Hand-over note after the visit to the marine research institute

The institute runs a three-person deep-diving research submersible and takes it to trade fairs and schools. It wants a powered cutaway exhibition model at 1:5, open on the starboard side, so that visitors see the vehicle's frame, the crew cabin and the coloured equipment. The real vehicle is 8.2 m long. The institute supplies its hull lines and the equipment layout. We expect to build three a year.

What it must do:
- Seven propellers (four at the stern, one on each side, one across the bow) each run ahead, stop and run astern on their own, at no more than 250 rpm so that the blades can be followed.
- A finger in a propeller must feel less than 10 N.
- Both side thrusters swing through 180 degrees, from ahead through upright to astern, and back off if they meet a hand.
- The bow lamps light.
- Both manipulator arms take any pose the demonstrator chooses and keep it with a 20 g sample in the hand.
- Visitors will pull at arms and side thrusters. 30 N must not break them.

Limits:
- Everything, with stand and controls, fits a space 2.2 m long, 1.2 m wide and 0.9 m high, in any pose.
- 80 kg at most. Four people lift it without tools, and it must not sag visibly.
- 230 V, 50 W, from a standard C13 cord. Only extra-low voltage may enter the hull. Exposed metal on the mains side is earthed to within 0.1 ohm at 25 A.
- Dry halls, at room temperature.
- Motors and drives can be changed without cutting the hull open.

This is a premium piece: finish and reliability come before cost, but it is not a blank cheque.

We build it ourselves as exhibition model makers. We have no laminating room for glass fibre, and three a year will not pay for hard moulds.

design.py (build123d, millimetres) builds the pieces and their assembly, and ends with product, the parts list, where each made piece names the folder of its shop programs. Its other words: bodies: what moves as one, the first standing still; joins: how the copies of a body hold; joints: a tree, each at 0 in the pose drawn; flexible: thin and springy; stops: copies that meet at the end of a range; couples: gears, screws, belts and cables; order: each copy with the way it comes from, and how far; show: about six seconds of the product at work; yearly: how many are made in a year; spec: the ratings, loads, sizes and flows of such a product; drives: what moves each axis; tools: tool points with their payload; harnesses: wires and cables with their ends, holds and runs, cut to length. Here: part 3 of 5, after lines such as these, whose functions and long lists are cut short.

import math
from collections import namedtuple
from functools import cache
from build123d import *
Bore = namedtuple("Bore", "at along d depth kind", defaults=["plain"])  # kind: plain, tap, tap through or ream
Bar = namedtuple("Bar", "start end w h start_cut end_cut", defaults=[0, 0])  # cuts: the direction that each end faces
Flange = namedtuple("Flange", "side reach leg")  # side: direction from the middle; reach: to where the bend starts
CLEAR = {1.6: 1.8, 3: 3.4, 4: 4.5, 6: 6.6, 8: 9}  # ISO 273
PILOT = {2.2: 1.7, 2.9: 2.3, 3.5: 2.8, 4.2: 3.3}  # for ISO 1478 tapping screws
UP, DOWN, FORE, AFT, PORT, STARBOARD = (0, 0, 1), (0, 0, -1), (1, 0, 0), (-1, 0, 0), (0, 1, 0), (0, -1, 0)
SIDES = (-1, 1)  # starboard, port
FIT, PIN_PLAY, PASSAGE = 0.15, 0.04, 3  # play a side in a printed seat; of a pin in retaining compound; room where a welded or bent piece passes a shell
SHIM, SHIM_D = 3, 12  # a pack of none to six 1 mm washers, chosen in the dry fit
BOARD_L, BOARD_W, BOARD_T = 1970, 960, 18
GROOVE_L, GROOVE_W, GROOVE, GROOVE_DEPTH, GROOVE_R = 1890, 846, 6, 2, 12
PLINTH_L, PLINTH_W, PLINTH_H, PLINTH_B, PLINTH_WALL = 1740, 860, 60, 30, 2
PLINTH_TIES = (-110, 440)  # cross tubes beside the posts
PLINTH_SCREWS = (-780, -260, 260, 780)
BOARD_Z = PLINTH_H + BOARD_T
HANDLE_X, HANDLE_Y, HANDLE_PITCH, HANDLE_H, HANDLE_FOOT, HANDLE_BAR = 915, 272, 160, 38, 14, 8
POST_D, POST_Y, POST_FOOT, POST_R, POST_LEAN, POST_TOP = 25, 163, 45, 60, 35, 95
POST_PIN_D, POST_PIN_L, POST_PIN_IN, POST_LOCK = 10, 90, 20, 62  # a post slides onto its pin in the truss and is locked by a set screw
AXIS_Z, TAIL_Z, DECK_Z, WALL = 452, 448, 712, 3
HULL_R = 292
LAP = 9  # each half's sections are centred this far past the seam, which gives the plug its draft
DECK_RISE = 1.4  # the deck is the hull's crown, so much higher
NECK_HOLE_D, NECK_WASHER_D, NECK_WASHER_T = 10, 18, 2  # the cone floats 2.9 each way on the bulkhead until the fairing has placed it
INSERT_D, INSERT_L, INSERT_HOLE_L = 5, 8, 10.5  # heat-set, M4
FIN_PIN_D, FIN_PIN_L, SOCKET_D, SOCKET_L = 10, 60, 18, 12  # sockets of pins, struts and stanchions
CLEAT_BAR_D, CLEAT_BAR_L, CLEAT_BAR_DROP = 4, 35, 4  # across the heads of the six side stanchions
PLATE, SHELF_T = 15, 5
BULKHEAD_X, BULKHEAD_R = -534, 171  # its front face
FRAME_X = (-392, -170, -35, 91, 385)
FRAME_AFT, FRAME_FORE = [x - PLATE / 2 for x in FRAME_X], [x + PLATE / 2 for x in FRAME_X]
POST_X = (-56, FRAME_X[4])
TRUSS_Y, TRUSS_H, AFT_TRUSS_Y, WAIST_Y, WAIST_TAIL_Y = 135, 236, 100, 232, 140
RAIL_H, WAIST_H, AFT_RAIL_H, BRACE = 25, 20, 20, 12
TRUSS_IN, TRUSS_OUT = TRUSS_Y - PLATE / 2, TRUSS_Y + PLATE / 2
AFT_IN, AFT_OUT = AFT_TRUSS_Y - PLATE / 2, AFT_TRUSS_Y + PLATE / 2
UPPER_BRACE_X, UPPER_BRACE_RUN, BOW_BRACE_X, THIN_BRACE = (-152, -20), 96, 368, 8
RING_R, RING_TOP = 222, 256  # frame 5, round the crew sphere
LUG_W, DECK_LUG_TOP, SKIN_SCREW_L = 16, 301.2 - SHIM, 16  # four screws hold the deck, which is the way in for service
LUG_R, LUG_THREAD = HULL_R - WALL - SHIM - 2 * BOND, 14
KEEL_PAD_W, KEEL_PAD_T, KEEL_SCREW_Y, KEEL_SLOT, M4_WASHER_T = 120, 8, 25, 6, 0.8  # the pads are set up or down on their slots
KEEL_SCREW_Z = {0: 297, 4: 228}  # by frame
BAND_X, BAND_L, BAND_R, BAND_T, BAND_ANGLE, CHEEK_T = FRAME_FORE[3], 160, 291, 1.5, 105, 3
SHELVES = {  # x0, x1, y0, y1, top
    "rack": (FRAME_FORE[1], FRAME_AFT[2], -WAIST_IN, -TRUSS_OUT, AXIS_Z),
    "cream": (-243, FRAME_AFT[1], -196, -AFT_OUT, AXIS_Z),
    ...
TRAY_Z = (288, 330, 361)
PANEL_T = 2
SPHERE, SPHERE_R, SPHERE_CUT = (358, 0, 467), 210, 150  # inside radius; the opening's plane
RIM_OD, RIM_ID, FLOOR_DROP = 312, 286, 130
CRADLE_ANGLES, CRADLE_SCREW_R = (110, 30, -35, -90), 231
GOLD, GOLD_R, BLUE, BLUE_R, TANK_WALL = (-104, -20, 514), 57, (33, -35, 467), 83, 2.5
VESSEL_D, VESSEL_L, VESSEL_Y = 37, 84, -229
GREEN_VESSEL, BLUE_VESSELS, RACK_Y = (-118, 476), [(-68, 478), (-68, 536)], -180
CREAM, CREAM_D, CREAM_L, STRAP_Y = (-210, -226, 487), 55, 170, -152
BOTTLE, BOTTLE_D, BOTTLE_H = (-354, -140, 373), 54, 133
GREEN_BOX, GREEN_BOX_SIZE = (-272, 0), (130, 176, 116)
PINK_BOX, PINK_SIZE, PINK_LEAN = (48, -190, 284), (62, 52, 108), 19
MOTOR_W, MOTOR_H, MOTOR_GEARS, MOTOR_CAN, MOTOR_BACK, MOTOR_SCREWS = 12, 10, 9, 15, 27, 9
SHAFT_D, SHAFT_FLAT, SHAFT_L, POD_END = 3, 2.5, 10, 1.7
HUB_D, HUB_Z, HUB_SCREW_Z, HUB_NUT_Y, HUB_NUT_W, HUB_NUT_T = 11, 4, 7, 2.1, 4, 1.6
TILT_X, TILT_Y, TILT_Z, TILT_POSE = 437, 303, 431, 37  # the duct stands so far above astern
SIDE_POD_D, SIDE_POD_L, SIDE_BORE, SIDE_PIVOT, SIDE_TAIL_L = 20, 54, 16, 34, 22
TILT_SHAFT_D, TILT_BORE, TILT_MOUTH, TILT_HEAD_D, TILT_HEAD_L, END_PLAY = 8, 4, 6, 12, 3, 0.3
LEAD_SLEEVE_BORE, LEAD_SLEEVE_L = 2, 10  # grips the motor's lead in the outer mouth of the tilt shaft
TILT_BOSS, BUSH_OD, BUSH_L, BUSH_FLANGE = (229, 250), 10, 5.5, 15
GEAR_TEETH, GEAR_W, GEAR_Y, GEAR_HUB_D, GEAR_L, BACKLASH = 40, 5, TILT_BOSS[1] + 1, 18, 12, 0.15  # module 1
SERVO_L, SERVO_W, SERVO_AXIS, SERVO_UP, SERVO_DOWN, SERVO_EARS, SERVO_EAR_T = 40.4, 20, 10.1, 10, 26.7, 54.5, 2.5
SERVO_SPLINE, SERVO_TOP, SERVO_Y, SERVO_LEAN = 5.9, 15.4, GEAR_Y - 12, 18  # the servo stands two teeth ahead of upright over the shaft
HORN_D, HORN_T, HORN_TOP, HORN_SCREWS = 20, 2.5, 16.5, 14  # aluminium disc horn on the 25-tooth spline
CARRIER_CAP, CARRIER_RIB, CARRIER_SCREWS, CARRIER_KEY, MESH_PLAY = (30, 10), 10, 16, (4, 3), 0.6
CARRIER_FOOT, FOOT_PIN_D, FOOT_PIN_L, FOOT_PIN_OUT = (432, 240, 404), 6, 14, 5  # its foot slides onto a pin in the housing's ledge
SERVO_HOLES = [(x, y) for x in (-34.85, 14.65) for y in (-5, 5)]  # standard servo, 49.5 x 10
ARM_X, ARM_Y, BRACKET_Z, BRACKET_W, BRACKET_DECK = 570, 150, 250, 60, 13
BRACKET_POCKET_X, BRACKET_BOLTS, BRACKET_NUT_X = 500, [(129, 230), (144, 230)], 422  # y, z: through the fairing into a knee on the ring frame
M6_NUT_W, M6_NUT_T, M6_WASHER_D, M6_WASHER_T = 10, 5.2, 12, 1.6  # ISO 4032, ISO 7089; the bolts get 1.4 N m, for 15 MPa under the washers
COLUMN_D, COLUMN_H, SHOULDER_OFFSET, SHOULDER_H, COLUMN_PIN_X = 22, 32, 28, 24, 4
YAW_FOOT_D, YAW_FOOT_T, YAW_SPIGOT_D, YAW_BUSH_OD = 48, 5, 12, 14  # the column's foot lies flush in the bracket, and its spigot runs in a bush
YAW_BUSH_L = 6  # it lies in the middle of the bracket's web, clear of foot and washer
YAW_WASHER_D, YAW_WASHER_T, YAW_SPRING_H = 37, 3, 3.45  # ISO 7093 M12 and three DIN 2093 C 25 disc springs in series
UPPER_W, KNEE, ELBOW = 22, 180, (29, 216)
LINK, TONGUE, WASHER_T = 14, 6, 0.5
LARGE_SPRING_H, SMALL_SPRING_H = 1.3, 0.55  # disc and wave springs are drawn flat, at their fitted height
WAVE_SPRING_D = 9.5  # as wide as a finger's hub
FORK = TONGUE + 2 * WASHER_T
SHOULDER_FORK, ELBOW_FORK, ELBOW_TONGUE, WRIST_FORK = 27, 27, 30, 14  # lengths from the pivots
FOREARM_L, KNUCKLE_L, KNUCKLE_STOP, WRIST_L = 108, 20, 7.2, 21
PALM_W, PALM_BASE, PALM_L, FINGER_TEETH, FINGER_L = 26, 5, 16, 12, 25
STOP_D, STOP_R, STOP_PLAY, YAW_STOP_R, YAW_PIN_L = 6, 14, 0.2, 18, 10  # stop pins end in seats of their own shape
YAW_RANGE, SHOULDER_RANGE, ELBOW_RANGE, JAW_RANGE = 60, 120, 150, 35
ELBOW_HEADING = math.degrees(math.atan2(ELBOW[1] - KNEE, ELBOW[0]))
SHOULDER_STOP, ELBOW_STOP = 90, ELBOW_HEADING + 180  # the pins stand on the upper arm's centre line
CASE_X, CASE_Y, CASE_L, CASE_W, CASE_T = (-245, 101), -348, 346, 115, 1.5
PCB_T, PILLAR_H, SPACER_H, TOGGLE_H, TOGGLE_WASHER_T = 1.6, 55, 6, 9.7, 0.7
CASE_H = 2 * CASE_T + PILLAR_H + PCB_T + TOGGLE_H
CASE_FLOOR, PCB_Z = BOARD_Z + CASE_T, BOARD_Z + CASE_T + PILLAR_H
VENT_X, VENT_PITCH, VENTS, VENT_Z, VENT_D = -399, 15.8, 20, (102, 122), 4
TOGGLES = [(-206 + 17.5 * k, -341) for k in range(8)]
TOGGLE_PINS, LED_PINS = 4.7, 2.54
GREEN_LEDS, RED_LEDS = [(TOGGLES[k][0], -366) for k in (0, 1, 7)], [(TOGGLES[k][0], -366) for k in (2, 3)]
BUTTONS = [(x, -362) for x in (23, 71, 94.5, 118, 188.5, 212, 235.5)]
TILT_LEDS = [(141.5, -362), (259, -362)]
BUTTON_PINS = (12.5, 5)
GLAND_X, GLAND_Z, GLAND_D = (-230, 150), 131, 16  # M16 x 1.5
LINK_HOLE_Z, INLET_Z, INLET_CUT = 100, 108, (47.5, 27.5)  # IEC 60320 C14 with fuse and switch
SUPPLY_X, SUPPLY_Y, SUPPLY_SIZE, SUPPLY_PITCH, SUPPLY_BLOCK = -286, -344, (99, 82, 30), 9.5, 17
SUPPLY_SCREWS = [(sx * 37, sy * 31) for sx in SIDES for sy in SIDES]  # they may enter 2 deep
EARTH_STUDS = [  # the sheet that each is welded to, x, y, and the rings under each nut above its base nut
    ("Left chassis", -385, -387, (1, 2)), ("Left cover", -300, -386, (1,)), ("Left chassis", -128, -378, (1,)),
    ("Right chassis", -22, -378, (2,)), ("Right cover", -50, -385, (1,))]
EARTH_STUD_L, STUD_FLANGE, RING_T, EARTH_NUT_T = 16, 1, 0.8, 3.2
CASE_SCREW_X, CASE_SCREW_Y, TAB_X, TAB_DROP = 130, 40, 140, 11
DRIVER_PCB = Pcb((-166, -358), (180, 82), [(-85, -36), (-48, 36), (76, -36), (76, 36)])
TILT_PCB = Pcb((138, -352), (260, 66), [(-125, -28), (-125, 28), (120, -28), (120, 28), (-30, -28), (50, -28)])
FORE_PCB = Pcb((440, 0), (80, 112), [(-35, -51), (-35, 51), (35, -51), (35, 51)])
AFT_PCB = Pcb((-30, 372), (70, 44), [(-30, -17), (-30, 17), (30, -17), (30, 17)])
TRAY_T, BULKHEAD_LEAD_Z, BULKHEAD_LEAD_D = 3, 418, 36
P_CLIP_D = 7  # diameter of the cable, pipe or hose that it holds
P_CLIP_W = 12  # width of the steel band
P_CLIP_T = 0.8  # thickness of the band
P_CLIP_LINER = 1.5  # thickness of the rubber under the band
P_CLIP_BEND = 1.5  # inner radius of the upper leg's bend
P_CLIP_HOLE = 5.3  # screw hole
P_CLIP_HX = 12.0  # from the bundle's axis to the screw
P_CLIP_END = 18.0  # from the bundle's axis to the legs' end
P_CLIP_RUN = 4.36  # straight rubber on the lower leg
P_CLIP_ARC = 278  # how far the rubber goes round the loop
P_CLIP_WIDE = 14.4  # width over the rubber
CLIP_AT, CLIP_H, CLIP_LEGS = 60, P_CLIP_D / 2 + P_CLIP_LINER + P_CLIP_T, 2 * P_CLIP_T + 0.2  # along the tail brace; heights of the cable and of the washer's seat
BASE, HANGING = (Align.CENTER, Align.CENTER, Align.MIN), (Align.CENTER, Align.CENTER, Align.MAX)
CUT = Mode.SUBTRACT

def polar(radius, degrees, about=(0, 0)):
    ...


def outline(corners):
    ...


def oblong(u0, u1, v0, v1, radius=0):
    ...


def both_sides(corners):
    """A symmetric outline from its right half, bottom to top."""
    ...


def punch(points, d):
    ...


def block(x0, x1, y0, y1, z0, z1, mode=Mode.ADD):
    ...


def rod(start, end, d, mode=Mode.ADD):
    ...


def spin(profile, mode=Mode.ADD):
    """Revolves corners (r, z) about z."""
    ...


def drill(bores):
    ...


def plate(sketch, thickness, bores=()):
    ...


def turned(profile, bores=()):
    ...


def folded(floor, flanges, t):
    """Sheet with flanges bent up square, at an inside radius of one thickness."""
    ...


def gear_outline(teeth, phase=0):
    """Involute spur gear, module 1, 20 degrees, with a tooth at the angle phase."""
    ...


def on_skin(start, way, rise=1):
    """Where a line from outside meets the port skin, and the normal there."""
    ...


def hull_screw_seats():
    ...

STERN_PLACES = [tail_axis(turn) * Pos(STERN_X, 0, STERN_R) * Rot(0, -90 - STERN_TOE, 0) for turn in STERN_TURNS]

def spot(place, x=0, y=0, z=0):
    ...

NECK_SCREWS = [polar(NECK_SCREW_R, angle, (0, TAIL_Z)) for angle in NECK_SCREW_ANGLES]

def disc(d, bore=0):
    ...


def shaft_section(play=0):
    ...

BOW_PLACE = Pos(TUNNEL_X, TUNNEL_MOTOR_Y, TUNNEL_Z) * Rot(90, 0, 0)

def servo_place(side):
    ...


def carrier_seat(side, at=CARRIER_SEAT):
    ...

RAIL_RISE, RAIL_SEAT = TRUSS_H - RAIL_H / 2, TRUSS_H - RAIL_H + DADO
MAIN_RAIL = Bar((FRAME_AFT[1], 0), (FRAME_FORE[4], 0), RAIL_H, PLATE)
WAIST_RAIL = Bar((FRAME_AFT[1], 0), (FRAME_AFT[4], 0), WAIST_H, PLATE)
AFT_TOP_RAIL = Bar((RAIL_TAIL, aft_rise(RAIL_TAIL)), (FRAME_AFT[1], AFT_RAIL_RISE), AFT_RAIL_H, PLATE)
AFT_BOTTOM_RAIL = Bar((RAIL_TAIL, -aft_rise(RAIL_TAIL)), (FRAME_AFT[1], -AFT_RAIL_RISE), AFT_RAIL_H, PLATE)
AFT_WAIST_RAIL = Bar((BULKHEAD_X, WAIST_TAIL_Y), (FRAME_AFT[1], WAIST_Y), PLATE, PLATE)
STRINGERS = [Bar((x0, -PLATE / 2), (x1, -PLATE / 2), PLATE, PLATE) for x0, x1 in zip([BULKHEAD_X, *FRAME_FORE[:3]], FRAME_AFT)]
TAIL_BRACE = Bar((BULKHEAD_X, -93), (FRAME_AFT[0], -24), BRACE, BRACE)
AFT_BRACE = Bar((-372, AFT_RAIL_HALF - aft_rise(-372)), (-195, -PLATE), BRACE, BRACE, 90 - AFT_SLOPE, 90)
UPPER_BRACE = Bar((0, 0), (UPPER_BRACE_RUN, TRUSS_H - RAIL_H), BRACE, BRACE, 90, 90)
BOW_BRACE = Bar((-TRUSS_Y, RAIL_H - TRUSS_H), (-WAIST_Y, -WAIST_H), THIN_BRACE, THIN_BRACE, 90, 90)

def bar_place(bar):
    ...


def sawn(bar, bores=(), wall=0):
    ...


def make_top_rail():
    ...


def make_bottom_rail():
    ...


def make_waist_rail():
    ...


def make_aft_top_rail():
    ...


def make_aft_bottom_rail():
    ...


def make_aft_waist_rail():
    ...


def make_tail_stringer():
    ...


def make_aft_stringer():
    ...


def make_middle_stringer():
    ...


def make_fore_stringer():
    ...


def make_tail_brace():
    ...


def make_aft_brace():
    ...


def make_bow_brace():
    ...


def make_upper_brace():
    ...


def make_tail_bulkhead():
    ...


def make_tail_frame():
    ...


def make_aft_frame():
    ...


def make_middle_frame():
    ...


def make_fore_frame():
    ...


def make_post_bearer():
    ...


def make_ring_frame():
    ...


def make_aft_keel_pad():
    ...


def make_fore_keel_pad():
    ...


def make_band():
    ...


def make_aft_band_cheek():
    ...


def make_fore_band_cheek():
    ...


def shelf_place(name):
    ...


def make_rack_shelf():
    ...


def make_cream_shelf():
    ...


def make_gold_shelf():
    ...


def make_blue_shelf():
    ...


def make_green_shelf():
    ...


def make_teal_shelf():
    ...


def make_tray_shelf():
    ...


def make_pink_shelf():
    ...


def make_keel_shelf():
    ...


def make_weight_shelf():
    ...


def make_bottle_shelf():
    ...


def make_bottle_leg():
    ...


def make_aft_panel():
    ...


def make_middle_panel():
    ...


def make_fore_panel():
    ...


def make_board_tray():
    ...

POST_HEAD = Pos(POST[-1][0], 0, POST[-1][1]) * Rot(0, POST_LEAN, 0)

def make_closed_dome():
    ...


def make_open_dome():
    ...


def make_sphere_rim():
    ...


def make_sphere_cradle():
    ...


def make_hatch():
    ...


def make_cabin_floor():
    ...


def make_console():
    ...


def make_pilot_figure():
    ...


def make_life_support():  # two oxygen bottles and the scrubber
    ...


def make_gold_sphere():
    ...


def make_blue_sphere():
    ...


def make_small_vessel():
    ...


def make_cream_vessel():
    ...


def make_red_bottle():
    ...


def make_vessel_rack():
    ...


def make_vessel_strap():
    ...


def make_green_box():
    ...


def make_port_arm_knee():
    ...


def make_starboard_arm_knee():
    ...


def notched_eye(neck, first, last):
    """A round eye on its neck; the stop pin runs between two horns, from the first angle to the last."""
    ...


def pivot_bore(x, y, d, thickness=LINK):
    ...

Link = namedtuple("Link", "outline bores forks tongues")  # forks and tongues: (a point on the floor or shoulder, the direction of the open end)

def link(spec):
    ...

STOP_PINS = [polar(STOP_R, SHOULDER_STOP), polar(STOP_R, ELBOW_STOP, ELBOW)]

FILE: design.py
def upper_arm_link():
    r, heading = UPPER_W / 2, ELBOW_HEADING
    mitre, tip = r * math.tan(math.radians(90 - heading) / 2), polar(r, heading, ELBOW)
    shape = outline([(-r, -r, r), (r, -r, r), (r, KNEE - mitre, 10), (*polar(r, heading - 90, tip), r), (*polar(r, heading + 90, tip), r), (-r, KNEE + mitre, 32)])
    bores = [pivot_bore(0, 0, 4), pivot_bore(*ELBOW, 4), *[Bore((*pin, LINK / 2), DOWN, STOP_D + PIN_PLAY, LINK + 0.5, "ream") for pin in STOP_PINS]]
    return Link(shape, bores, [((0, SHOULDER_FORK), -90), (polar(-ELBOW_FORK, heading, ELBOW), heading)], [])


def forearm_link():
    r = LINK / 2
    shape = notched_eye([(-r, -FOREARM_L - r, r), (r, -FOREARM_L - r, r), (r, -7), (-r, -7)], ELBOW_STOP - ELBOW_RANGE, ELBOW_STOP)
    return Link(shape, [pivot_bore(0, 0, 4), pivot_bore(0, -FOREARM_L, 3)], [((0, WRIST_FORK - FOREARM_L), -90)], [((0, -ELBOW_TONGUE), 90)])


def knuckle_link():
    r, shoulder = LINK / 2, KNUCKLE_STOP - KNUCKLE_L
    shape = outline(both_sides([(TONGUE / 2, -KNUCKLE_L - 5.5), (TONGUE / 2, shoulder), (r, shoulder), (r, r, r)]))
    reliefs = [pivot_bore(s * FORK / 2, shoulder - 1.5, 3) for s in SIDES]
    return Link(shape, [pivot_bore(0, 0, 3), *reliefs, Bore((TONGUE / 2, -KNUCKLE_L, 0), AFT, 3.1, TONGUE + 1)], [], [((0, -KNUCKLE_STOP), 90)])


def wrist_link():
    shape = outline(both_sides([(LINK / 2, -WRIST_L, 1), (LINK / 2, LINK / 2, LINK / 2)]))
    return Link(shape, [pivot_bore(0, 0, 3), Bore((0, -WRIST_L, 0), PORT, 3, WRIST_L - WRIST_FORK, "tap through")], [((0, -WRIST_FORK), 90)], [])


def palm_link():
    shape = outline(both_sides([(PALM_W / 2, -PALM_L - 6, 6), (PALM_W / 2, -3.5, 1), (LINK / 2, 0, 1)]))
    bores = [*[pivot_bore(s * FINGER_TEETH / 2, -PALM_L, 3) for s in SIDES], Bore((0, 0, 0), STARBOARD, 3.2, PALM_BASE + 1)]
    return Link(shape, bores, [((0, -PALM_BASE), -90)], [])


def make_upper_arm():
    return link(upper_arm_link())


def make_forearm():
    return link(forearm_link())


def make_wrist_knuckle():
    return link(knuckle_link())


def make_wrist():
    return link(wrist_link())


def make_palm():
    return link(palm_link())


def finger(phase):
    """Its teeth face -x and mesh with the other finger's; its heel stops on the palm when it is open."""
    inner, heel = -FINGER_TEETH / 2, 12.5
    heel_tip = polar(heel, math.degrees(math.asin((PALM_L - PALM_BASE) / heel)) - JAW_RANGE)
    with BuildPart() as part:
        with BuildSketch():
            add(gear_outline(FINGER_TEETH, phase))
            add(outline([(0, 0), polar(12, 90 - phase), polar(12, 150), polar(12, 210 + phase)]), mode=Mode.INTERSECT)
            Circle(FINGER_TEETH / 2 - 1.2)
            add(outline([(0, 4), (-1, -4), (1, -15, 6), (inner, 3 - FINGER_L), (inner, -FINGER_L), (inner + 3, -FINGER_L), (7, -16, 8), (6, -2, 4), heel_tip]))
            Circle(1.6, mode=CUT)
        extrude(amount=TONGUE / 2, both=True)
    return part.part


def make_leading_finger():
    return finger(0)


def make_following_finger():
    return finger(180 / FINGER_TEETH)


# ---------------------------------------------------------------- board and switch boxes
HANDLES = [(sx * HANDLE_X, sy * HANDLE_Y) for sx in SIDES for sy in SIDES]
HANDLE_SCREWS = [(x, y + s * HANDLE_PITCH / 2) for x, y in HANDLES for s in SIDES]
POST_FEET = [(x, s * POST_Y) for x in POST_X for s in SIDES]
PLINTH_Y = (PLINTH_W - PLINTH_B) / 2
PLINTH_FIXINGS = [(x, s * PLINTH_Y) for x in PLINTH_SCREWS for s in SIDES]
CASE_FIXINGS = [(x + s * CASE_SCREW_X, CASE_Y + CASE_SCREW_Y) for x in CASE_X for s in SIDES]
SUPPLY_FIXINGS = [(SUPPLY_X + x, SUPPLY_Y + y) for x, y in SUPPLY_SCREWS]
BOARD_TOP_BORES = [Bore((x, y, BOARD_T), DOWN, d, depth) for points, d, depth in (
    (HANDLE_SCREWS, CLEAR[6], BOARD_T), (POST_FEET, 8 + PASSAGE, BOARD_T), (CASE_FIXINGS, 3, 15), (SUPPLY_FIXINGS, 10, 3)) for x, y in points]
BOARD_UNDER_BORES = [Bore((x, y, 0), UP, 3, 12) for x, y in PLINTH_FIXINGS]


def make_base_board():
    with BuildPart() as board:
        Box(BOARD_L, BOARD_W, BOARD_T, align=BASE)
        with BuildSketch(Plane.XY.offset(BOARD_T)):
            RectangleRounded(GROOVE_L + GROOVE, GROOVE_W + GROOVE, GROOVE_R + GROOVE / 2)
            RectangleRounded(GROOVE_L - GROOVE, GROOVE_W - GROOVE, GROOVE_R - GROOVE / 2, mode=CUT)
        extrude(amount=-GROOVE_DEPTH, mode=CUT)
        for bore in BOARD_TOP_BORES:
            with Locations(bore.at):
                Hole(bore.d / 2, bore.depth)
        drill(BOARD_UNDER_BORES)
    return board.part


PLINTH_X = (PLINTH_L - PLINTH_B) / 2
PLINTH_SIDE = Bar((-PLINTH_X, -PLINTH_Y), (PLINTH_X, -PLINTH_Y), PLINTH_B, PLINTH_H, -45, 45)
PLINTH_END = Bar((PLINTH_X, -PLINTH_Y), (PLINTH_X, PLINTH_Y), PLINTH_B, PLINTH_H, 45, 135)
PLINTH_TIE = Bar((0, PLINTH_B / 2 - PLINTH_Y), (0, PLINTH_Y - PLINTH_B / 2), PLINTH_B, PLINTH_H, 90, 90)
PLINTH_BORES = [Bore((x + PLINTH_X, 0, s * PLINTH_H / 2), (0, 0, -s), d, 4) for x in PLINTH_SCREWS for s, d in ((1, 5), (-1, 14))]


def make_plinth_side():
    return sawn(PLINTH_SIDE, PLINTH_BORES, PLINTH_WALL)


def make_plinth_end():
    return sawn(PLINTH_END, wall=PLINTH_WALL)


def make_plinth_tie():
    return sawn(PLINTH_TIE, wall=PLINTH_WALL)


HANDLE_BORES = [Bore((s * HANDLE_PITCH / 2, 0, PLATE / 2), PORT, 6, 14, "tap") for s in SIDES]


def handle_outline():
    inner, outer = (HANDLE_PITCH - HANDLE_FOOT) / 2, (HANDLE_PITCH + HANDLE_FOOT) / 2
    return outline(both_sides([(inner, HANDLE_H - HANDLE_BAR, 8), (inner, 0), (outer, 0), (outer, HANDLE_H, 12)]))


def make_handle():
    return plate(handle_outline(), PLATE, HANDLE_BORES)


def pcb_holes(pcb):
    return [(pcb.centre[0] + x, pcb.centre[1] + y) for x, y in pcb.holes]


def chassis_blank(case):
    """Floor, back and ends of the left (0) or right (1) box."""
    x0, bend = CASE_X[case], 2 * CASE_T
    x, front, back = CASE_L / 2 - bend, CASE_W / 2 - CASE_T - 0.2, CASE_W / 2 - CASE_T - bend
    high, level = CASE_H - CASE_T - bend, lambda z: z - BOARD_Z - bend
    local = lambda points: [(px - x0, py - CASE_Y) for px, py in points]
    with BuildSketch() as floor:
        add(oblong(-x, x, -front, back))
        punch(local(CASE_FIXINGS[2 * case:2 * case + 2]), 5)
        punch(local(pcb_holes((DRIVER_PCB, TILT_PCB)[case])), 3)
        if case == 0:
            punch(local(SUPPLY_FIXINGS), CLEAR[3])
    with BuildSketch() as rear:
        add(oblong(-x, x, 0, high - CASE_T))
        punch([(GLAND_X[case] - x0, level(GLAND_Z))], GLAND_D + 0.2)
        punch([(s * TAB_X, CASE_H - TAB_DROP - bend) for s in SIDES], PILOT[2.9])
    ends = []
    for side in SIDES:
        with BuildSketch() as end:
            add(outline([(-side * back, 0), (side * front, 0), (side * front, high, 2), (-side * back, high, 2)]))
            if side == (1, -1)[case]:
                punch([(0, level(LINK_HOLE_Z))], 20)
            elif case == 0:
                with Locations((0, level(INLET_Z))):
                    RectangleRounded(*INLET_CUT, 1, mode=CUT)
        ends.append(Flange(90 - 90 * side, x, end.sketch))
    return floor.sketch, [Flange(90, back, rear.sketch), *ends], CASE_T


def cover_blank(case):
    """Top, front and two rear tabs, drawn upside down."""
    x0, bend = CASE_X[case], 2 * CASE_T
    y = CASE_W / 2 - bend
    holes = [(TOGGLES, 6.8), (GREEN_LEDS + RED_LEDS, 5.6)] if case == 0 else [(BUTTONS, 8.4), (TILT_LEDS, 9)]
    with BuildSketch() as top:
        Rectangle(CASE_L, 2 * y)
        for points, d in holes:
            punch([(px - x0, CASE_Y - py) for px, py in points], d)
    with BuildSketch() as front:
        add(oblong(-CASE_L / 2, CASE_L / 2, 0, CASE_H - bend - 0.5))
        if case == 0:
            punch([(VENT_X + k * VENT_PITCH - x0, BOARD_Z + CASE_H - bend - z) for k in range(VENTS) for z in VENT_Z], VENT_D)
    tabs = []
    for side in SIDES:
        with BuildSketch() as tab:
            add(Pos(side * TAB_X, 0) * outline(both_sides([(20, 0), (20, 15, 3)])))
            punch([(side * TAB_X, TAB_DROP - bend)], CLEAR[3])
        tabs.append(Flange(270, y, tab.sketch))
    return top.sketch, [*tabs, Flange(90, y, front.sketch)], CASE_T


def make_left_chassis():
    return folded(*chassis_blank(0))


def make_right_chassis():
    return folded(*chassis_blank(1))


def make_left_cover():
    return folded(*cover_blank(0))


def make_right_cover():
    return folded(*cover_blank(1))


def bare_board(pcb, leads=()):
    with BuildPart() as board:
        with BuildSketch():
            Rectangle(*pcb.size)
            punch(pcb.holes, 3.2)
            for points, d in leads:
                punch([(x - pcb.centre[0], y - pcb.centre[1]) for x, y in points], d)
        extrude(amount=PCB_T)
    return board.part


def led_leads(points):
    return [(x + s * LED_PINS / 2, y) for x, y in points for s in SIDES], 0.9


def make_driver_board():
    return bare_board(DRIVER_PCB, [([(x, y + k * TOGGLE_PINS) for x, y in TOGGLES for k in (-1, 0, 1)], 1.6), led_leads(GREEN_LEDS + RED_LEDS)])


def make_tilt_board():
    legs = [(x + sx * BUTTON_PINS[0] / 2, y + sy * BUTTON_PINS[1] / 2) for x, y in BUTTONS for sx in SIDES for sy in SIDES]
    return bare_board(TILT_PCB, [(legs, 1.3), led_leads(TILT_LEDS)])


def make_fore_junction_board():
    return bare_board(FORE_PCB)


def make_aft_junction_board():
    return bare_board(AFT_PCB)


# ---------------------------------------------------------------- bought parts
KEY = {1.6: 1.5, 2: 0.9, 3: 2, 4: 2.5, 5: 3, 6: 5, 8: 6}


def hex_socket(z, across, depth):
    with BuildSketch(Plane.XY.offset(z)) as socket:
        RegularPolygon(across / 2, 6, major_radius=False)
    extrude(socket.sketch, -depth, mode=CUT)


def cap_screw(d, length):
    head = {1.6: 3, 3: 5.5, 6: 10, 8: 13}[d] / 2
    with BuildPart() as screw:
        spin([(0, -length), (d / 2, -length), (d / 2, 0), (head, 0), (head, d), (0, d)])
        hex_socket(d, KEY[d], 0.55 * d)
    return screw.part


def button_screw(d, length):
    with BuildPart() as screw:
        spin([(0, -length), (d / 2, -length), (d / 2, 0), (0.95 * d, 0), (0.95 * d, 0.12 * d), (0.7 * d, 0.4 * d), (0.42 * d, 0.55 * d), (0, 0.55 * d)])
        hex_socket(0.55 * d, KEY[d], 0.35 * d)
    return screw.part

def tapping_screw(d, length):
    with BuildPart() as screw:
        spin([(0, -length), (0.1 * d, -length), (d / 2, 0.8 * d - length), (d / 2, 0), (0.95 * d, 0), (0.95 * d, 0.48 * d), (0.62 * d, 0.83 * d), (0, 0.83 * d)])
        with Locations(Pos(0, 0, 0.83 * d), Pos(0, 0, 0.83 * d) * Rot(0, 0, 90)):
            Box(d, 0.2 * d, 0.4 * d, align=HANGING, mode=CUT)
    return screw.part


def set_screw(d, length):
    with BuildPart() as screw:
        Cylinder(d / 2, length, align=HANGING)
        hex_socket(0, d / 2, 1.2)
    return screw.part


def washer(bore, d, thickness):
    return plate(disc(d, bore), thickness)


def dowel(d, length):
    return plate(disc(d), length)


def insert():
    with BuildPart() as part:
        extrude(disc(INSERT_D, 4), INSERT_L, dir=DOWN)
    return part.part


def nut(d, across, high, collar=0):
    with BuildPart() as part:
        with BuildSketch():
            RegularPolygon(across / 2, 6, major_radius=False)
        extrude(amount=high)
        if collar:
            Cylinder(0.46 * across, collar, align=BASE)
        Cylinder(d / 2, max(high, collar), align=BASE, mode=CUT)
    return part.part


def make_gear_motor():
    end = -MOTOR_GEARS - MOTOR_CAN
    with BuildPart() as motor:
        Box(MOTOR_W, MOTOR_H, 1.5, align=HANGING)  # gearbox plates and posts
        with Locations((0, 0, 1 - MOTOR_GEARS)):
            Box(MOTOR_W, MOTOR_H, 1, align=HANGING)
        with Locations(*[(s * (MOTOR_W / 2 - 1.1), s * (1.1 - MOTOR_H / 2), -0.5) for s in SIDES]):
            Cylinder(1, MOTOR_GEARS - 1, align=HANGING)
        with Locations((-1.8, -1.8, 0.8 - MOTOR_GEARS)):
            Cylinder(2.9, 3.2, align=BASE)
        Cylinder(2, 0.8, align=BASE)
        Cylinder(SHAFT_D / 2 + 0.03, 4, mode=CUT)
        with GridLocations(MOTOR_SCREWS, 0, 2, 1):
            Cylinder(0.8, 4, mode=CUT)
        with BuildSketch(Plane.XY.offset(-MOTOR_GEARS)):
            Circle(MOTOR_W / 2 - 0.01)
            Rectangle(MOTOR_W, MOTOR_H, mode=Mode.INTERSECT)
        extrude(amount=-MOTOR_CAN)
        with Locations((0, 0, end)):
            Cylinder(2.5, 1, align=HANGING)
            with GridLocations(8, 0, 2, 1):
                Box(0.4, 1.8, MOTOR_BACK + end, align=HANGING)  # terminals
    return motor.part


def make_gear_motor_shaft():
    with BuildPart() as shaft:
        spin([(0, -4.5), (3.6, -4.5), (3.6, -1.7), (SHAFT_D / 2, -1.7), (SHAFT_D / 2, 1), (0, 1)])
        extrude(shaft_section(), SHAFT_L)
    return shaft.part


def make_servo_case():
    middle = SERVO_AXIS - SERVO_L / 2
    with BuildPart() as case:
        extrude(Pos(0, 0, -SERVO_DOWN) * oblong(SERVO_AXIS - SERVO_L, SERVO_AXIS, -SERVO_W / 2, SERVO_W / 2, 1), SERVO_UP + SERVO_DOWN)
        with BuildSketch():
            add(oblong(middle - SERVO_EARS / 2, middle + SERVO_EARS / 2, -SERVO_W / 2, SERVO_W / 2, 1.6))
            punch(SERVO_HOLES, 4.4)  # the play round the screws lets the mesh be set
        extrude(amount=SERVO_EAR_T)
        Cylinder(6.5, SERVO_UP + 1.6, align=BASE)
        rod((0, 0, SERVO_UP - 0.4), (0, 0, SERVO_TOP), SERVO_SPLINE + 0.2, CUT)
    return case.part


def make_servo_output():
    neck, under = SERVO_UP + 2, HORN_TOP - HORN_T
    with BuildPart() as output:  # spline, horn and its centre screw as one
        spin([(0, SERVO_UP - 0.4), (SERVO_SPLINE / 2, SERVO_UP - 0.4), (SERVO_SPLINE / 2, neck), (4.5, neck), (4.5, under), (HORN_D / 2, under),
              (HORN_D / 2, HORN_TOP), (2.8, HORN_TOP), (2.8, HORN_TOP + 1.6, 1), (0, HORN_TOP + 1.6)])
        with Locations(*[(s * HORN_SCREWS / 2, 0, HORN_TOP) for s in SIDES]):
            Cylinder(1.5, HORN_T, align=HANGING, mode=CUT)
    return output.part


def make_tilt_bush():
    r = TILT_SHAFT_D / 2
    return turned([(r, 1 - BUSH_L), (BUSH_OD / 2, 1 - BUSH_L), (BUSH_OD / 2, 0), (BUSH_FLANGE / 2, 0), (BUSH_FLANGE / 2, 1), (r + 0.5, 1), (r, 0.5)])


def led(d, lead):
    with BuildPart() as lamp:
        spin([(0, 0), (d / 2 + 0.4, 0), (d / 2 + 0.4, 1), (d / 2, 1), (d / 2, d + 3.6, d / 2 - 0.1), (0, d + 3.6)])
        with GridLocations(LED_PINS, 0, 2, 1):
            Box(0.5, 0.5, lead, align=HANGING)
    return lamp.part


TOGGLE_PIVOT = TOGGLE_H + 6.9


def make_toggle_switch():
    with BuildPart() as switch:
        Box(7.9, 13.2, TOGGLE_H, align=BASE)
        Cylinder(3, TOGGLE_H + 9, align=BASE)
        rod((0, 0, TOGGLE_PIVOT - 2.2), (0, 0, TOGGLE_H + 9), 4.4, CUT)
        with GridLocations(0, TOGGLE_PINS, 1, 3):
            Box(1.25, 0.8, 4.2, align=HANGING)
    return switch.part


def make_toggle_lever():
    with BuildPart() as lever:
        Sphere(2.16)
        spin([(0, 0), (1, 0), (1.55, 12.6, 1.3), (0, 12.6)])
    return lever.part


def make_push_button():
    with BuildPart() as button:
        Box(12, 12, 3.5, align=BASE)
        Cylinder(3.4, 14, align=BASE)
        with Locations((0, 0, 1)):
            with GridLocations(*BUTTON_PINS, 2, 2):
                Box(0.7, 1, 4.5, align=HANGING)
    return button.part


def make_power_supply():
    long, wide, high = SUPPLY_SIZE
    with BuildPart() as supply:
        block(SUPPLY_BLOCK - long / 2, long / 2, -wide / 2, wide / 2, 0, high)
        Box(long, wide, 4, align=BASE)
        with Locations(((SUPPLY_BLOCK - long) / 2, 0, 0)):
            Box(SUPPLY_BLOCK, 5 * SUPPLY_PITCH + 1, 15, align=BASE)  # terminals L, N, earth, -V, +V
            with GridLocations(0, SUPPLY_PITCH, 1, 6):
                Box(SUPPLY_BLOCK, 1, 22, align=BASE)
        with Locations((SUPPLY_BLOCK / 2, 0, high)):
            with GridLocations(10, 10, 7, 7):
                Cylinder(2.5, 2, mode=CUT)
        with Locations(*SUPPLY_SCREWS):
            Cylinder(1.5, 3.5, align=BASE, mode=CUT)
    return supply.part


INLET_SOCKET, INLET_TABS = -13.5, 32


def make_mains_inlet():
    with BuildPart() as inlet:
        extrude(oblong(-25.75, 25.75, -15.5, 15.5, 2), 3)
        with BuildSketch():
            RectangleRounded(INLET_CUT[0] - 0.2, INLET_CUT[1] - 0.2, 2)
        extrude(amount=-24)
        extrude(Plane.XZ * outline(both_sides([(INLET_CUT[0] / 2 - 0.2, -8), (INLET_CUT[0] / 2 + 0.5, -CASE_T)])), 4, both=True)  # snaps
        block(INLET_SOCKET - 8.7, INLET_SOCKET + 8.7, -12.6, 12.6, -15, 3, CUT)
        with Locations((INLET_SOCKET + 2, 0, -15), *[(INLET_SOCKET - 2, s * 7, -15) for s in SIDES]):
            Box(4, 2, 15, align=BASE)  # pins
        block(-3, 4, -11, 11, 3, 4)  # fuse drawer
        block(8, 20, -9.5, 9.5, 3, 7)  # rocker
        with Locations((0, 0, -24)):
            with GridLocations(14, 0, 3, 1):
                Box(0.8, 4.8, INLET_TABS - 24, align=HANGING)
    return inlet.part


CABLE_D, GLAND_BORE, TIE_MOUNT_H = {"grey": 7.4, "green": 7.9}, 7.6, 3.4


def make_p_clip_band():
    r, b = P_CLIP_D / 2 + P_CLIP_LINER + P_CLIP_T / 2, P_CLIP_BEND + P_CLIP_T / 2  # to the middle of the band: the loop, the upper leg's bend
    zl, zu = r + P_CLIP_T / 2, 1.5 * P_CLIP_T + 0.2
    fall = math.asin((zl - zu - b) / (r + b))
    xb = (r + b) * math.cos(fall)
    deg = math.degrees(fall)
    with BuildPart() as band:
        with BuildLine(Plane.XZ) as path:
            Line((P_CLIP_END, P_CLIP_T / 2), (0, P_CLIP_T / 2))
            CenterArc((0, zl), r, -90, -270 - deg)
            CenterArc((xb, zu + b), b, 180 - deg, 90 + deg)
            Line((xb, zu), (P_CLIP_END, zu))
        with BuildSketch(Plane(origin=(P_CLIP_END, 0, P_CLIP_T / 2), x_dir=(0, 1, 0), z_dir=(-1, 0, 0))):
            Rectangle(P_CLIP_W, P_CLIP_T)
        sweep(path=path.line)
        with Locations((P_CLIP_HX, 0)):
            Cylinder(P_CLIP_HOLE / 2, 10, mode=Mode.SUBTRACT)
        fillet(band.edges().filter_by(Axis.Z).group_by(Axis.X)[-1], 0.4 * P_CLIP_W)  # the legs' rounded ends
    return band.part


def make_p_clip_liner():
    r = P_CLIP_D / 2 + P_CLIP_LINER  # the band's inside
    zl = r + P_CLIP_T
    with BuildPart() as liner:
        with BuildSketch(Plane.YZ) as channel:  # a channel that grips the band's edges
            with Locations((0, (P_CLIP_T + P_CLIP_LINER - 0.8) / 2)):
                Rectangle(P_CLIP_WIDE, P_CLIP_T + P_CLIP_LINER + 0.8)
            with Locations((0, P_CLIP_T / 2)):
                Rectangle(P_CLIP_W + 0.1, P_CLIP_T + 0.1, mode=Mode.SUBTRACT)
            with Locations((0, -0.5)):
                Rectangle(P_CLIP_W - 4, 1.2, mode=Mode.SUBTRACT)
        extrude(amount=P_CLIP_RUN)
        revolve(channel.sketch, axis=Axis((0, 0, zl), (0, 1, 0)), revolution_arc=P_CLIP_ARC)
        split(bisect_by=Plane.XY)  # the screw presses the lips flat on the face below
    return liner.part


def make_clip_washer():
    return washer(5.3, 10, 1)


def make_clip_screw():
    return button_screw(5, 12)


def make_tie_mount():
    with BuildPart() as mount:
        extrude(oblong(-6.25, 6.25, -6.25, 6.25, 1), 1.2)
        Box(7, 4, TIE_MOUNT_H, align=BASE)
        block(-1.7, 1.7, -2, 2, 1.2, TIE_MOUNT_H - 0.8, CUT)
    return mount.part


def make_cable_gland():
    with BuildPart() as gland:
        spin([(0, -8), (GLAND_D / 2, -8), (GLAND_D / 2, 8), (9.5, 8), (9.5, 23, 5), (0, 23)])
        with BuildSketch():
            RegularPolygon(9.5, 6, major_radius=False)
        extrude(amount=5.5)
        rod((0, 0, -8), (0, 0, 23), GLAND_BORE, CUT)
        rod((0, 0, -8), (0, 0, 12), 11, CUT)
    return gland.part


def make_bulkhead_grommet():
    r = BULKHEAD_LEAD_D / 2
    return turned([(r - 3, -2, 1), (r + 3, -2, 1), (r + 3, 0), (r, 0), (r, SHELF_T), (r + 3, SHELF_T), (r + 3, SHELF_T + 2, 1), (r - 3, SHELF_T + 2, 1)])


GROMMET_HOLE = 20  # hole in the panel
GROMMET_T = 3  # panel thickness
GROMMET_BORE = 15  # bore, for the cable
GROMMET_OD = 25  # flange diameter
GROMMET_F = 2  # flange thickness, each side
GROMMET_H = 7  # height over all
GROMMET_SKIN = 0  # skin that closes the bore at the outer face, 0 if open


def make_grommet():
    with BuildPart() as grommet:
        with Locations((0, 0, GROMMET_F / 2), (0, 0, -GROMMET_T - GROMMET_F / 2)):
            Cylinder(GROMMET_OD / 2, GROMMET_F)
        fillet(grommet.edges(), 0.4 * GROMMET_F)
        with Locations((0, 0, -GROMMET_T / 2)):
            Cylinder(GROMMET_HOLE / 2, GROMMET_T)  # the groove that the panel sits in
        with Locations((0, 0, GROMMET_F - GROMMET_SKIN)):
            Cylinder(GROMMET_BORE / 2, GROMMET_H - GROMMET_SKIN, align=(Align.CENTER, Align.CENTER, Align.MAX), mode=Mode.SUBTRACT)
        rims = grommet.edges().filter_by(GeomType.CIRCLE).filter_by(lambda e: abs(e.radius - GROMMET_BORE / 2) < 0.01).sort_by(Axis.Z)
        fillet(rims[:1] if GROMMET_SKIN else rims, 0.2 * GROMMET_F)
    return grommet.part


def make_motor_screw():
    return cap_screw(1.6, 3)


def make_hub_screw():
    return set_screw(2, 4)


def make_hub_nut():
    return nut(2, HUB_NUT_W, HUB_NUT_T)


def make_nose_screw():
    return set_screw(2, 4)


def make_tail_screw():
    return set_screw(2, 2)


def make_bow_nose_screw():
    return tapping_screw(2.2, 6.5)


def make_servo_screw():
    return tapping_screw(3.5, 9.5)


def make_housing_screw():
    return tapping_screw(4.2, 25)


def make_carrier_insert():
    return insert()


def make_carrier_screw():
    return button_screw(4, 16)


def make_carrier_pin():
    return dowel(FOOT_PIN_D, FOOT_PIN_L)


def make_lead_sleeve():
    return washer(LEAD_SLEEVE_BORE, TILT_BORE, LEAD_SLEEVE_L)


def make_pod_screw():
    return set_screw(3, 4)


def make_horn_screw():
    return button_screw(3, 5)


def make_gear_screw():
    return set_screw(3, 5)


def make_fin_pin():
    return dowel(FIN_PIN_D, FIN_PIN_L)


def make_bow_led():
    return led(5, 4)


def make_fairing_screw():
    return button_screw(4, SKIN_SCREW_L)


def make_deck_screw():
    return button_screw(4, SKIN_SCREW_L)


def make_shim_pack():
    return washer(4.3, SHIM_D, SHIM)


def make_neck_washer():
    return washer(5.5, NECK_WASHER_D, NECK_WASHER_T)


def make_keel_washer():
    return washer(4.3, 9, M4_WASHER_T)


def make_keel_screw():
    return button_screw(4, 16)


def make_cradle_screw():
    return button_screw(4, 12)


def make_tray_screw():
    return button_screw(4, 12)


def make_rack_screw():
    return button_screw(3, 8)


def make_equipment_screw():
    return tapping_screw(2.9, 13)


def make_board_spacer():
    return washer(3.2, 6, SPACER_H)


def make_junction_screw():
    return button_screw(3, 12)


def make_deck_insert():
    return insert()


def make_cleat_bar():
    return dowel(CLEAT_BAR_D, CLEAT_BAR_L)


def make_neck_screw():
    return tapping_screw(4.2, 25)


def make_knee_screw():
    return tapping_screw(4.2, 32)


def make_bracket_bolt():
    return cap_screw(6, 90)


def make_bracket_washer():
    return washer(6.4, M6_WASHER_D, M6_WASHER_T)


def make_bracket_nut():
    return nut(6, M6_NUT_W, M6_NUT_T)


def make_post_pin():
    return dowel(POST_PIN_D, POST_PIN_L)


def make_post_set_screw():
    return set_screw(6, 6)


def make_post_washer():
    return washer(8.4, 24, 2)


def make_post_screw():
    return cap_screw(8, 35)


def make_handle_washer():
    return washer(6.4, 12, 1.6)


def make_handle_screw():
    return cap_screw(6, 30)


def make_plinth_screw():
    return tapping_screw(4.2, 16)


def make_yaw_bush():
    return washer(YAW_SPIGOT_D, YAW_BUSH_OD, YAW_BUSH_L)


def make_yaw_washer():
    return washer(13, YAW_WASHER_D, YAW_WASHER_T)


def make_yaw_disc_spring():
    return washer(12.2, 25, YAW_SPRING_H)


def make_yaw_end_washer():
    return washer(6.4, 18, M6_WASHER_T)


def make_yaw_screw():
    return cap_screw(6, 12)


def make_yaw_stop_pin():
    return dowel(STOP_D, YAW_PIN_L)


def make_column_pin():
    return dowel(3, 18)


def make_stop_pin():
    return dowel(STOP_D, LINK)


def make_large_pivot():
    return button_screw(4, 22)


def make_large_spring_washer():
    return washer(4.2, 12, LARGE_SPRING_H)


def make_large_pivot_nut():
    return nut(4, 7, 3.2, 5)


def make_large_friction_washer():
    return washer(4.3, 12, WASHER_T)


def make_small_pivot():
    return button_screw(3, 20)


def make_small_spring_washer():
    return washer(3.2, 8, SMALL_SPRING_H)


def make_small_pivot_nut():
    return nut(3, 5.5, 2.4, 4)


def make_small_friction_washer():
    return washer(3.2, 7, WASHER_T)


def make_finger_pivot():
    return button_screw(3, 20)


def make_finger_pivot_nut():
    return nut(3, 5.5, 2.4, 4)


def make_finger_friction_washer():
    return washer(3.2, 7, WASHER_T)


def make_finger_spring_washer():
    return washer(3.2, WAVE_SPRING_D, WASHER_T)


def make_roll_wave_washer():
    return washer(3.2, WAVE_SPRING_D, WASHER_T)


def make_roll_screw():
    return cap_screw(3, 12)


def make_chassis_screw():
    return tapping_screw(4.2, 16)


def make_cover_screw():
    return tapping_screw(2.9, 9.5)


def make_pillar_stud():
    return dowel(3, 10)


def make_pillar():
    return nut(3, 5.5, PILLAR_H)


def make_board_screw():
    return button_screw(3, 8)


def make_earth_stud():
    return turned([(0, 0), (2.75, 0), (2.75, STUD_FLANGE), (2, STUD_FLANGE), (2, EARTH_STUD_L), (0, EARTH_STUD_L)])


def make_earth_nut():
    return nut(4, 7, EARTH_NUT_T)


def make_earth_washer():
    return washer(4.3, 8, WASHER_T)  # without its teeth


def make_supply_washer():
    return washer(3.2, 7, WASHER_T)


def make_supply_screw():
    return button_screw(3, 4)


def make_gland_nut():
    return nut(GLAND_D, 22, 5)


def make_toggle_washer():
    return washer(6.4, 11, TOGGLE_WASHER_T)  # without its teeth


def make_toggle_nut():
    return nut(6, 8, 2)


def make_indicator_led():
    return led(5, 10)


def make_tilt_led():
    return led(8, 7)


def make_basket_screw():
    return tapping_screw(2.9, 9.5)


# ---------------------------------------------------------------- places
OVER = Rot(180, 0, 0)


def put(piece, places):
    return [Location(place) * piece for place in places]


def facing(point, way):
    return Plane(point, z_dir=way).location


def across(x, y=0, z=AXIS_Z):
    """For a piece drawn as seen from the bow."""
    return Plane((x, y, z), PORT, FORE).location


def lengthwise(y, z=AXIS_Z, x=0):
    """For a piece drawn as seen from starboard."""
    return Plane((x, y, z), FORE, STARBOARD).location


def pair(bar, y, rise=0):
    return [lengthwise(side * y, AXIS_Z + rise) * bar_place(bar) for side in SIDES]


def each(places, *offsets):
    return [Location(place) * offset for place in places for offset in offsets]


def lift(*heights):
    return [Pos(0, 0, z) for z in heights]


def heading(place, x=0, y=0, z=0):
    return tuple(Vector(spot(place, x, y, z)) - place.position)


def under_skin(tops, rise=DECK_RISE):
    hits = [(on_skin((x, abs(y), 900), DOWN, rise), math.copysign(1, y)) for x, y, _ in tops]
    return [Plane((point.X, side * point.Y, point.Z - (WALL + 0.25) / normal.Z), (normal.X, side * normal.Y, 0), UP) for (point, normal), side in hits]


TILT_PLACES = [Plane((TILT_X, side * TILT_Y, TILT_Z), DOWN, (0, -side, 0)).location for side in SIDES]
SIDE_PLACES = [Pos(TILT_X, side * TILT_Y, TILT_Z) * Rot(0, TILT_POSE - 90, 90) * Pos(0, 0, SIDE_PIVOT) for side in SIDES]
SIDE_POD_PLACES = [place * Rot(0, 0, 90 + 90 * side) for place, side in zip(SIDE_PLACES, SIDES)]
CARRIER_FIXINGS = each(map(carrier_seat, SIDES), *[Pos(0, side * CARRIER_SCREWS / 2) for side in SIDES])
MOTOR_PLACES = [*STERN_PLACES, *SIDE_PLACES, BOW_PLACE]
SERVO_PLACES = [servo_place(side) for side in SIDES]
HORNS = each(SERVO_PLACES, Rot(0, 0, 180 / GEAR_TEETH))
GEAR_PLACES = [Plane((TILT_X, side * GEAR_Y, TILT_Z), DOWN, (0, side, 0)).location for side in SIDES]
BUSH_PLACES = each(GEAR_PLACES, Pos(0, 0, TILT_BOSS[1] - GEAR_Y), Pos(0, 0, TILT_BOSS[0] - GEAR_Y) * OVER)
BRACKET_BOLT_PLACES = [Plane((BRACKET_POCKET_X, side * y, z), UP, FORE).location for side in SIDES for y, z in BRACKET_BOLTS]
POST_PLACES = [Pos(x, y, BOARD_Z) * Rot(0, 0, -math.copysign(90, y)) for x, y in POST_FEET]
POST_HEADS = each(POST_PLACES, POST_HEAD)
YAWS = [Pos(ARM_X, side * ARM_Y, BRACKET_Z) for side in SIDES]
SHOULDERS = each(YAWS, lengthwise(0, SHOULDER_H, SHOULDER_OFFSET))
ELBOWS = each(SHOULDERS, Pos(*ELBOW))
KNUCKLES = each(ELBOWS, Pos(0, -FOREARM_L))
WRISTS = each(KNUCKLES, Pos(0, -KNUCKLE_L) * Rot(0, 90, 0))
PALMS = each(WRISTS, Pos(0, -WRIST_L - WASHER_T))
LEADING, FOLLOWING = each(PALMS, Pos(FINGER_TEETH / 2, -PALM_L)), each(PALMS, Pos(-FINGER_TEETH / 2, -PALM_L))
LARGE_PIVOTS, SMALL_PIVOTS, FINGER_PIVOTS = SHOULDERS + ELBOWS, KNUCKLES + WRISTS, LEADING + FOLLOWING
CRADLES = [Pos(SPHERE) * Rot(angle, 0, 0) for angle in CRADLE_ANGLES]
PINK_PLACE = Pos(PINK_BOX) * Rot(PINK_LEAN, 0, 0)
TRAY_PLACE = Pos(*FORE_PCB.centre, AXIS_Z + RING_TOP)
FORE_PCB_PLACE = TRAY_PLACE * Pos(0, 0, TRAY_T + SPACER_H)
AFT_PCB_PLACE = across(BULKHEAD_X + SPACER_H, *AFT_PCB.centre)
JUNCTION_HOLES = [place * Pos(*hole) for place, pcb in ((AFT_PCB_PLACE, AFT_PCB), (FORE_PCB_PLACE, FORE_PCB)) for hole in pcb.holes]
PILLARS = [Pos(*hole, CASE_FLOOR) for hole in pcb_holes(DRIVER_PCB) + pcb_holes(TILT_PCB)]
PCB_TOP = PCB_Z + PCB_T
TOGGLE_PLACES = [Pos(*point, PCB_TOP) for point in TOGGLES]
GLANDS = [Plane((x, CASE_Y + CASE_W / 2 - CASE_T, GLAND_Z), FORE, PORT).location for x in GLAND_X]
INLET_PLACE = Plane((CASE_X[0] - CASE_L / 2, CASE_Y, INLET_Z), PORT, AFT).location
EARTH_PLACES = [Pos(x, y, BOARD_Z + CASE_H - CASE_T) * OVER if "cover" in sheet else Pos(x, y, CASE_FLOOR) for sheet, x, y, _ in EARTH_STUDS]
EARTH_RINGS = [stud[-1] for stud in EARTH_STUDS]
EARTH_SEATS = [place * Pos(0, 0, STUD_FLANGE + EARTH_NUT_T + k * (EARTH_NUT_T + WASHER_T) + sum(rings[:k]) * RING_T)
               for place, rings in zip(EARTH_PLACES, EARTH_RINGS) for k in range(len(rings))]
EARTH_WASHERS = [seat * Pos(0, 0, rings * RING_T) for seat, rings in zip(EARTH_SEATS, sum(EARTH_RINGS, ()))]
LUG_ENDS = [seat.offset(LUG_R - HULL_R).location for seat in hull_screw_seats()] + [Pos(x, 0, AXIS_Z + DECK_LUG_TOP) for x in FRAME_X[2::2]]
NECK_PLACES = [facing((BULKHEAD_X, y, z), FORE) for y, z in NECK_SCREWS]
KEEL_PLACES = [facing((FRAME_FORE[frame] + KEEL_PAD_T, side * KEEL_SCREW_Y, z), FORE) for frame, z in KEEL_SCREW_Z.items() for side in SIDES]
CLIP_PLACE = lengthwise(-AFT_TRUSS_Y) * bar_place(TAIL_BRACE) * Plane((CLIP_AT, -BRACE / 2, 0), FORE, STARBOARD).location
TIE_MOUNTS = {  # by the piece that each is stuck to; x is along the cable
    "Fore frame-1": Plane((FRAME_FORE[3], -TRUSS_Y, 560), UP, FORE).location,
    "Left chassis-1": Pos(SUPPLY_X - 10, SUPPLY_Y - 51, CASE_FLOOR), "Right chassis-1": Pos(-15, CASE_Y, CASE_FLOOR)}

if __name__ == "__main__":
    assembly = Compound(children=[
        Pos(0, 0, PLINTH_H) * make_base_board(),  # Base board-1
        *put(make_plinth_side(), [Pos(0, 0, PLINTH_H / 2) * Rot(0, 0, turn) * bar_place(PLINTH_SIDE) for turn in (0, 180)]),  # Plinth side
        *put(make_plinth_end(), [Pos(0, 0, PLINTH_H / 2) * Rot(0, 0, turn) * bar_place(PLINTH_END) for turn in (0, 180)]),  # Plinth end
        *put(make_plinth_tie(), [Pos(x, 0, PLINTH_H / 2) * bar_place(PLINTH_TIE) for x in PLINTH_TIES]),  # Plinth tie
        *put(make_handle(), [across(x - PLATE / 2, y, BOARD_Z) for x, y in HANDLES]),  # Handle
        across(BULKHEAD_X - SHELF_T) * make_tail_bulkhead(),  # Tail bulkhead-1
        across(FRAME_AFT[0]) * make_tail_frame(),  # Tail frame-1
        across(FRAME_AFT[1]) * make_aft_frame(),  # Aft frame-1
        across(FRAME_AFT[2]) * make_middle_frame(),  # Middle frame-1
        across(FRAME_AFT[3]) * make_fore_frame(),  # Fore frame-1
        across(FRAME_AFT[4]) * make_ring_frame(),  # Ring frame-1
        across(POST_X[0] - PLATE / 2) * make_post_bearer(),  # Post bearer-1
        *put(make_top_rail(), pair(MAIN_RAIL, TRUSS_Y, RAIL_RISE)),  # Top rail
        *put(make_bottom_rail(), pair(MAIN_RAIL, TRUSS_Y, -RAIL_RISE)),  # Bottom rail
        *put(make_waist_rail(), pair(WAIST_RAIL, WAIST_Y, -WAIST_H / 2)),  # Waist rail
        *put(make_aft_top_rail(), pair(AFT_TOP_RAIL, AFT_TRUSS_Y)),  # Aft top rail
        *put(make_aft_bottom_rail(), pair(AFT_BOTTOM_RAIL, AFT_TRUSS_Y)),  # Aft bottom rail
        *put(make_aft_waist_rail(), [Pos(0, 0, AXIS_Z - PLATE / 2) * Rot(turn, 0, 0) * bar_place(AFT_WAIST_RAIL) for turn in (180, 0)]),  # Aft waist rail
        *put(make_tail_stringer(), pair(STRINGERS[0], AFT_TRUSS_Y)),  # Tail stringer
        *put(make_aft_stringer(), pair(STRINGERS[1], AFT_TRUSS_Y)),  # Aft stringer
        *put(make_middle_stringer(), pair(STRINGERS[2], TRUSS_Y)),  # Middle stringer
        *put(make_fore_stringer(), pair(STRINGERS[3], TRUSS_Y)),  # Fore stringer
        *put(make_tail_brace(), pair(TAIL_BRACE, AFT_TRUSS_Y)),  # Tail brace
        *put(make_aft_brace(), pair(AFT_BRACE, AFT_TRUSS_Y)),  # Aft brace
        *put(make_upper_brace(), [Pos(x, 0, 0) * place for x in UPPER_BRACE_X for place in pair(UPPER_BRACE, TRUSS_Y)]),  # Upper brace
        across(BOW_BRACE_X) * bar_place(BOW_BRACE) * make_bow_brace(),  # Bow brace-1
        shelf_place("rack") * make_rack_shelf(),  # Rack shelf-1
        shelf_place("cream") * make_cream_shelf(),  # Cream shelf-1
        shelf_place("gold") * make_gold_shelf(),  # Gold shelf-1
        shelf_place("blue") * make_blue_shelf(),  # Blue shelf-1
        shelf_place("green") * make_green_shelf(),  # Green shelf-1
        shelf_place("teal") * make_teal_shelf(),  # Teal shelf-1
        *put(make_tray_shelf(), each([shelf_place("tray")], *lift(*TRAY_Z))),  # Tray shelf
        shelf_place("pink") * make_pink_shelf(),  # Pink shelf-1
        shelf_place("keel") * make_keel_shelf(),  # Keel shelf-1
        shelf_place("weight") * make_weight_shelf(),  # Weight shelf-1
        lengthwise(-AFT_OUT, BOTTLE[2] - SHELF_T, BOTTLE[0]) * make_bottle_leg(),  # Bottle leg-1
        Pos(BOTTLE) * Pos(0, 0, -SHELF_T) * make_bottle_shelf(),  # Bottle shelf-1
        across(BAND_X) * make_aft_band_cheek(),  # Aft band cheek-1
        across(BAND_X + BAND_L - CHEEK_T) * make_fore_band_cheek(),  # Fore band cheek-1
        across(BAND_X, LAP) * Rot(0, 0, 180 - BAND_ANGLE / 2) * make_band(),  # Band-1
        lengthwise(AFT_OUT + PANEL_T) * make_aft_panel(),  # Aft panel-1
        lengthwise(TRUSS_OUT + PANEL_T) * make_middle_panel(),  # Middle panel-1
        lengthwise(TRUSS_OUT + PANEL_T) * make_fore_panel(),  # Fore panel-1
        TRAY_PLACE * make_board_tray(),  # Board tray-1
        Location() * make_aft_keel_pad(),  # Aft keel pad-1
        Location() * make_fore_keel_pad(),  # Fore keel pad-1
        Location() * make_starboard_arm_knee(),  # Starboard arm knee-1
        Location() * make_port_arm_knee(),  # Port arm knee-1
        *put(make_sphere_cradle(), CRADLES),  # Sphere cradle
        facing(SPHERE, PORT) * make_closed_dome(),  # Closed dome-1
        facing(SPHERE, STARBOARD) * make_open_dome(),  # Open dome-1
        facing(SPHERE, STARBOARD) * Pos(0, 0, SPHERE_CUT) * make_sphere_rim(),  # Sphere rim-1
        Pos(SPHERE) * make_hatch(),  # Hatch-1
        Pos(SPHERE) * make_cabin_floor(),  # Cabin floor-1
        Pos(SPHERE) * make_console(),  # Console-1

        Pos(SPHERE) * Pos(-20, -62, -FLOOR_DROP) * make_pilot_figure(),  # Pilot figure-1
        Pos(SPHERE) * Pos(70, 105, -FLOOR_DROP) * Rot(0, 0, -35) * make_life_support(),  # Life support-1
        Pos(GOLD) * make_gold_sphere(),  # Gold sphere-1
        Pos(BLUE) * make_blue_sphere(),  # Blue sphere-1
        Pos(GREEN_VESSEL[0], RACK_Y, AXIS_Z) * make_vessel_rack(),  # Vessel rack-1
        Pos(CREAM[0], STRAP_Y, AXIS_Z) * make_vessel_strap(),  # Vessel strap-1
        *put(make_small_vessel(), [facing((x, VESSEL_Y, z), PORT) for x, z in BLUE_VESSELS]),  # Blue vessel
        facing((GREEN_VESSEL[0], VESSEL_Y, GREEN_VESSEL[1]), PORT) * make_small_vessel(),  # Green vessel-1
        facing(CREAM, PORT) * make_cream_vessel(),  # Cream vessel-1
        Pos(BOTTLE) * make_red_bottle(),  # Red bottle-1
        Pos(*GREEN_BOX, SHELVES["green"][4]) * make_green_box(),  # Green box-1
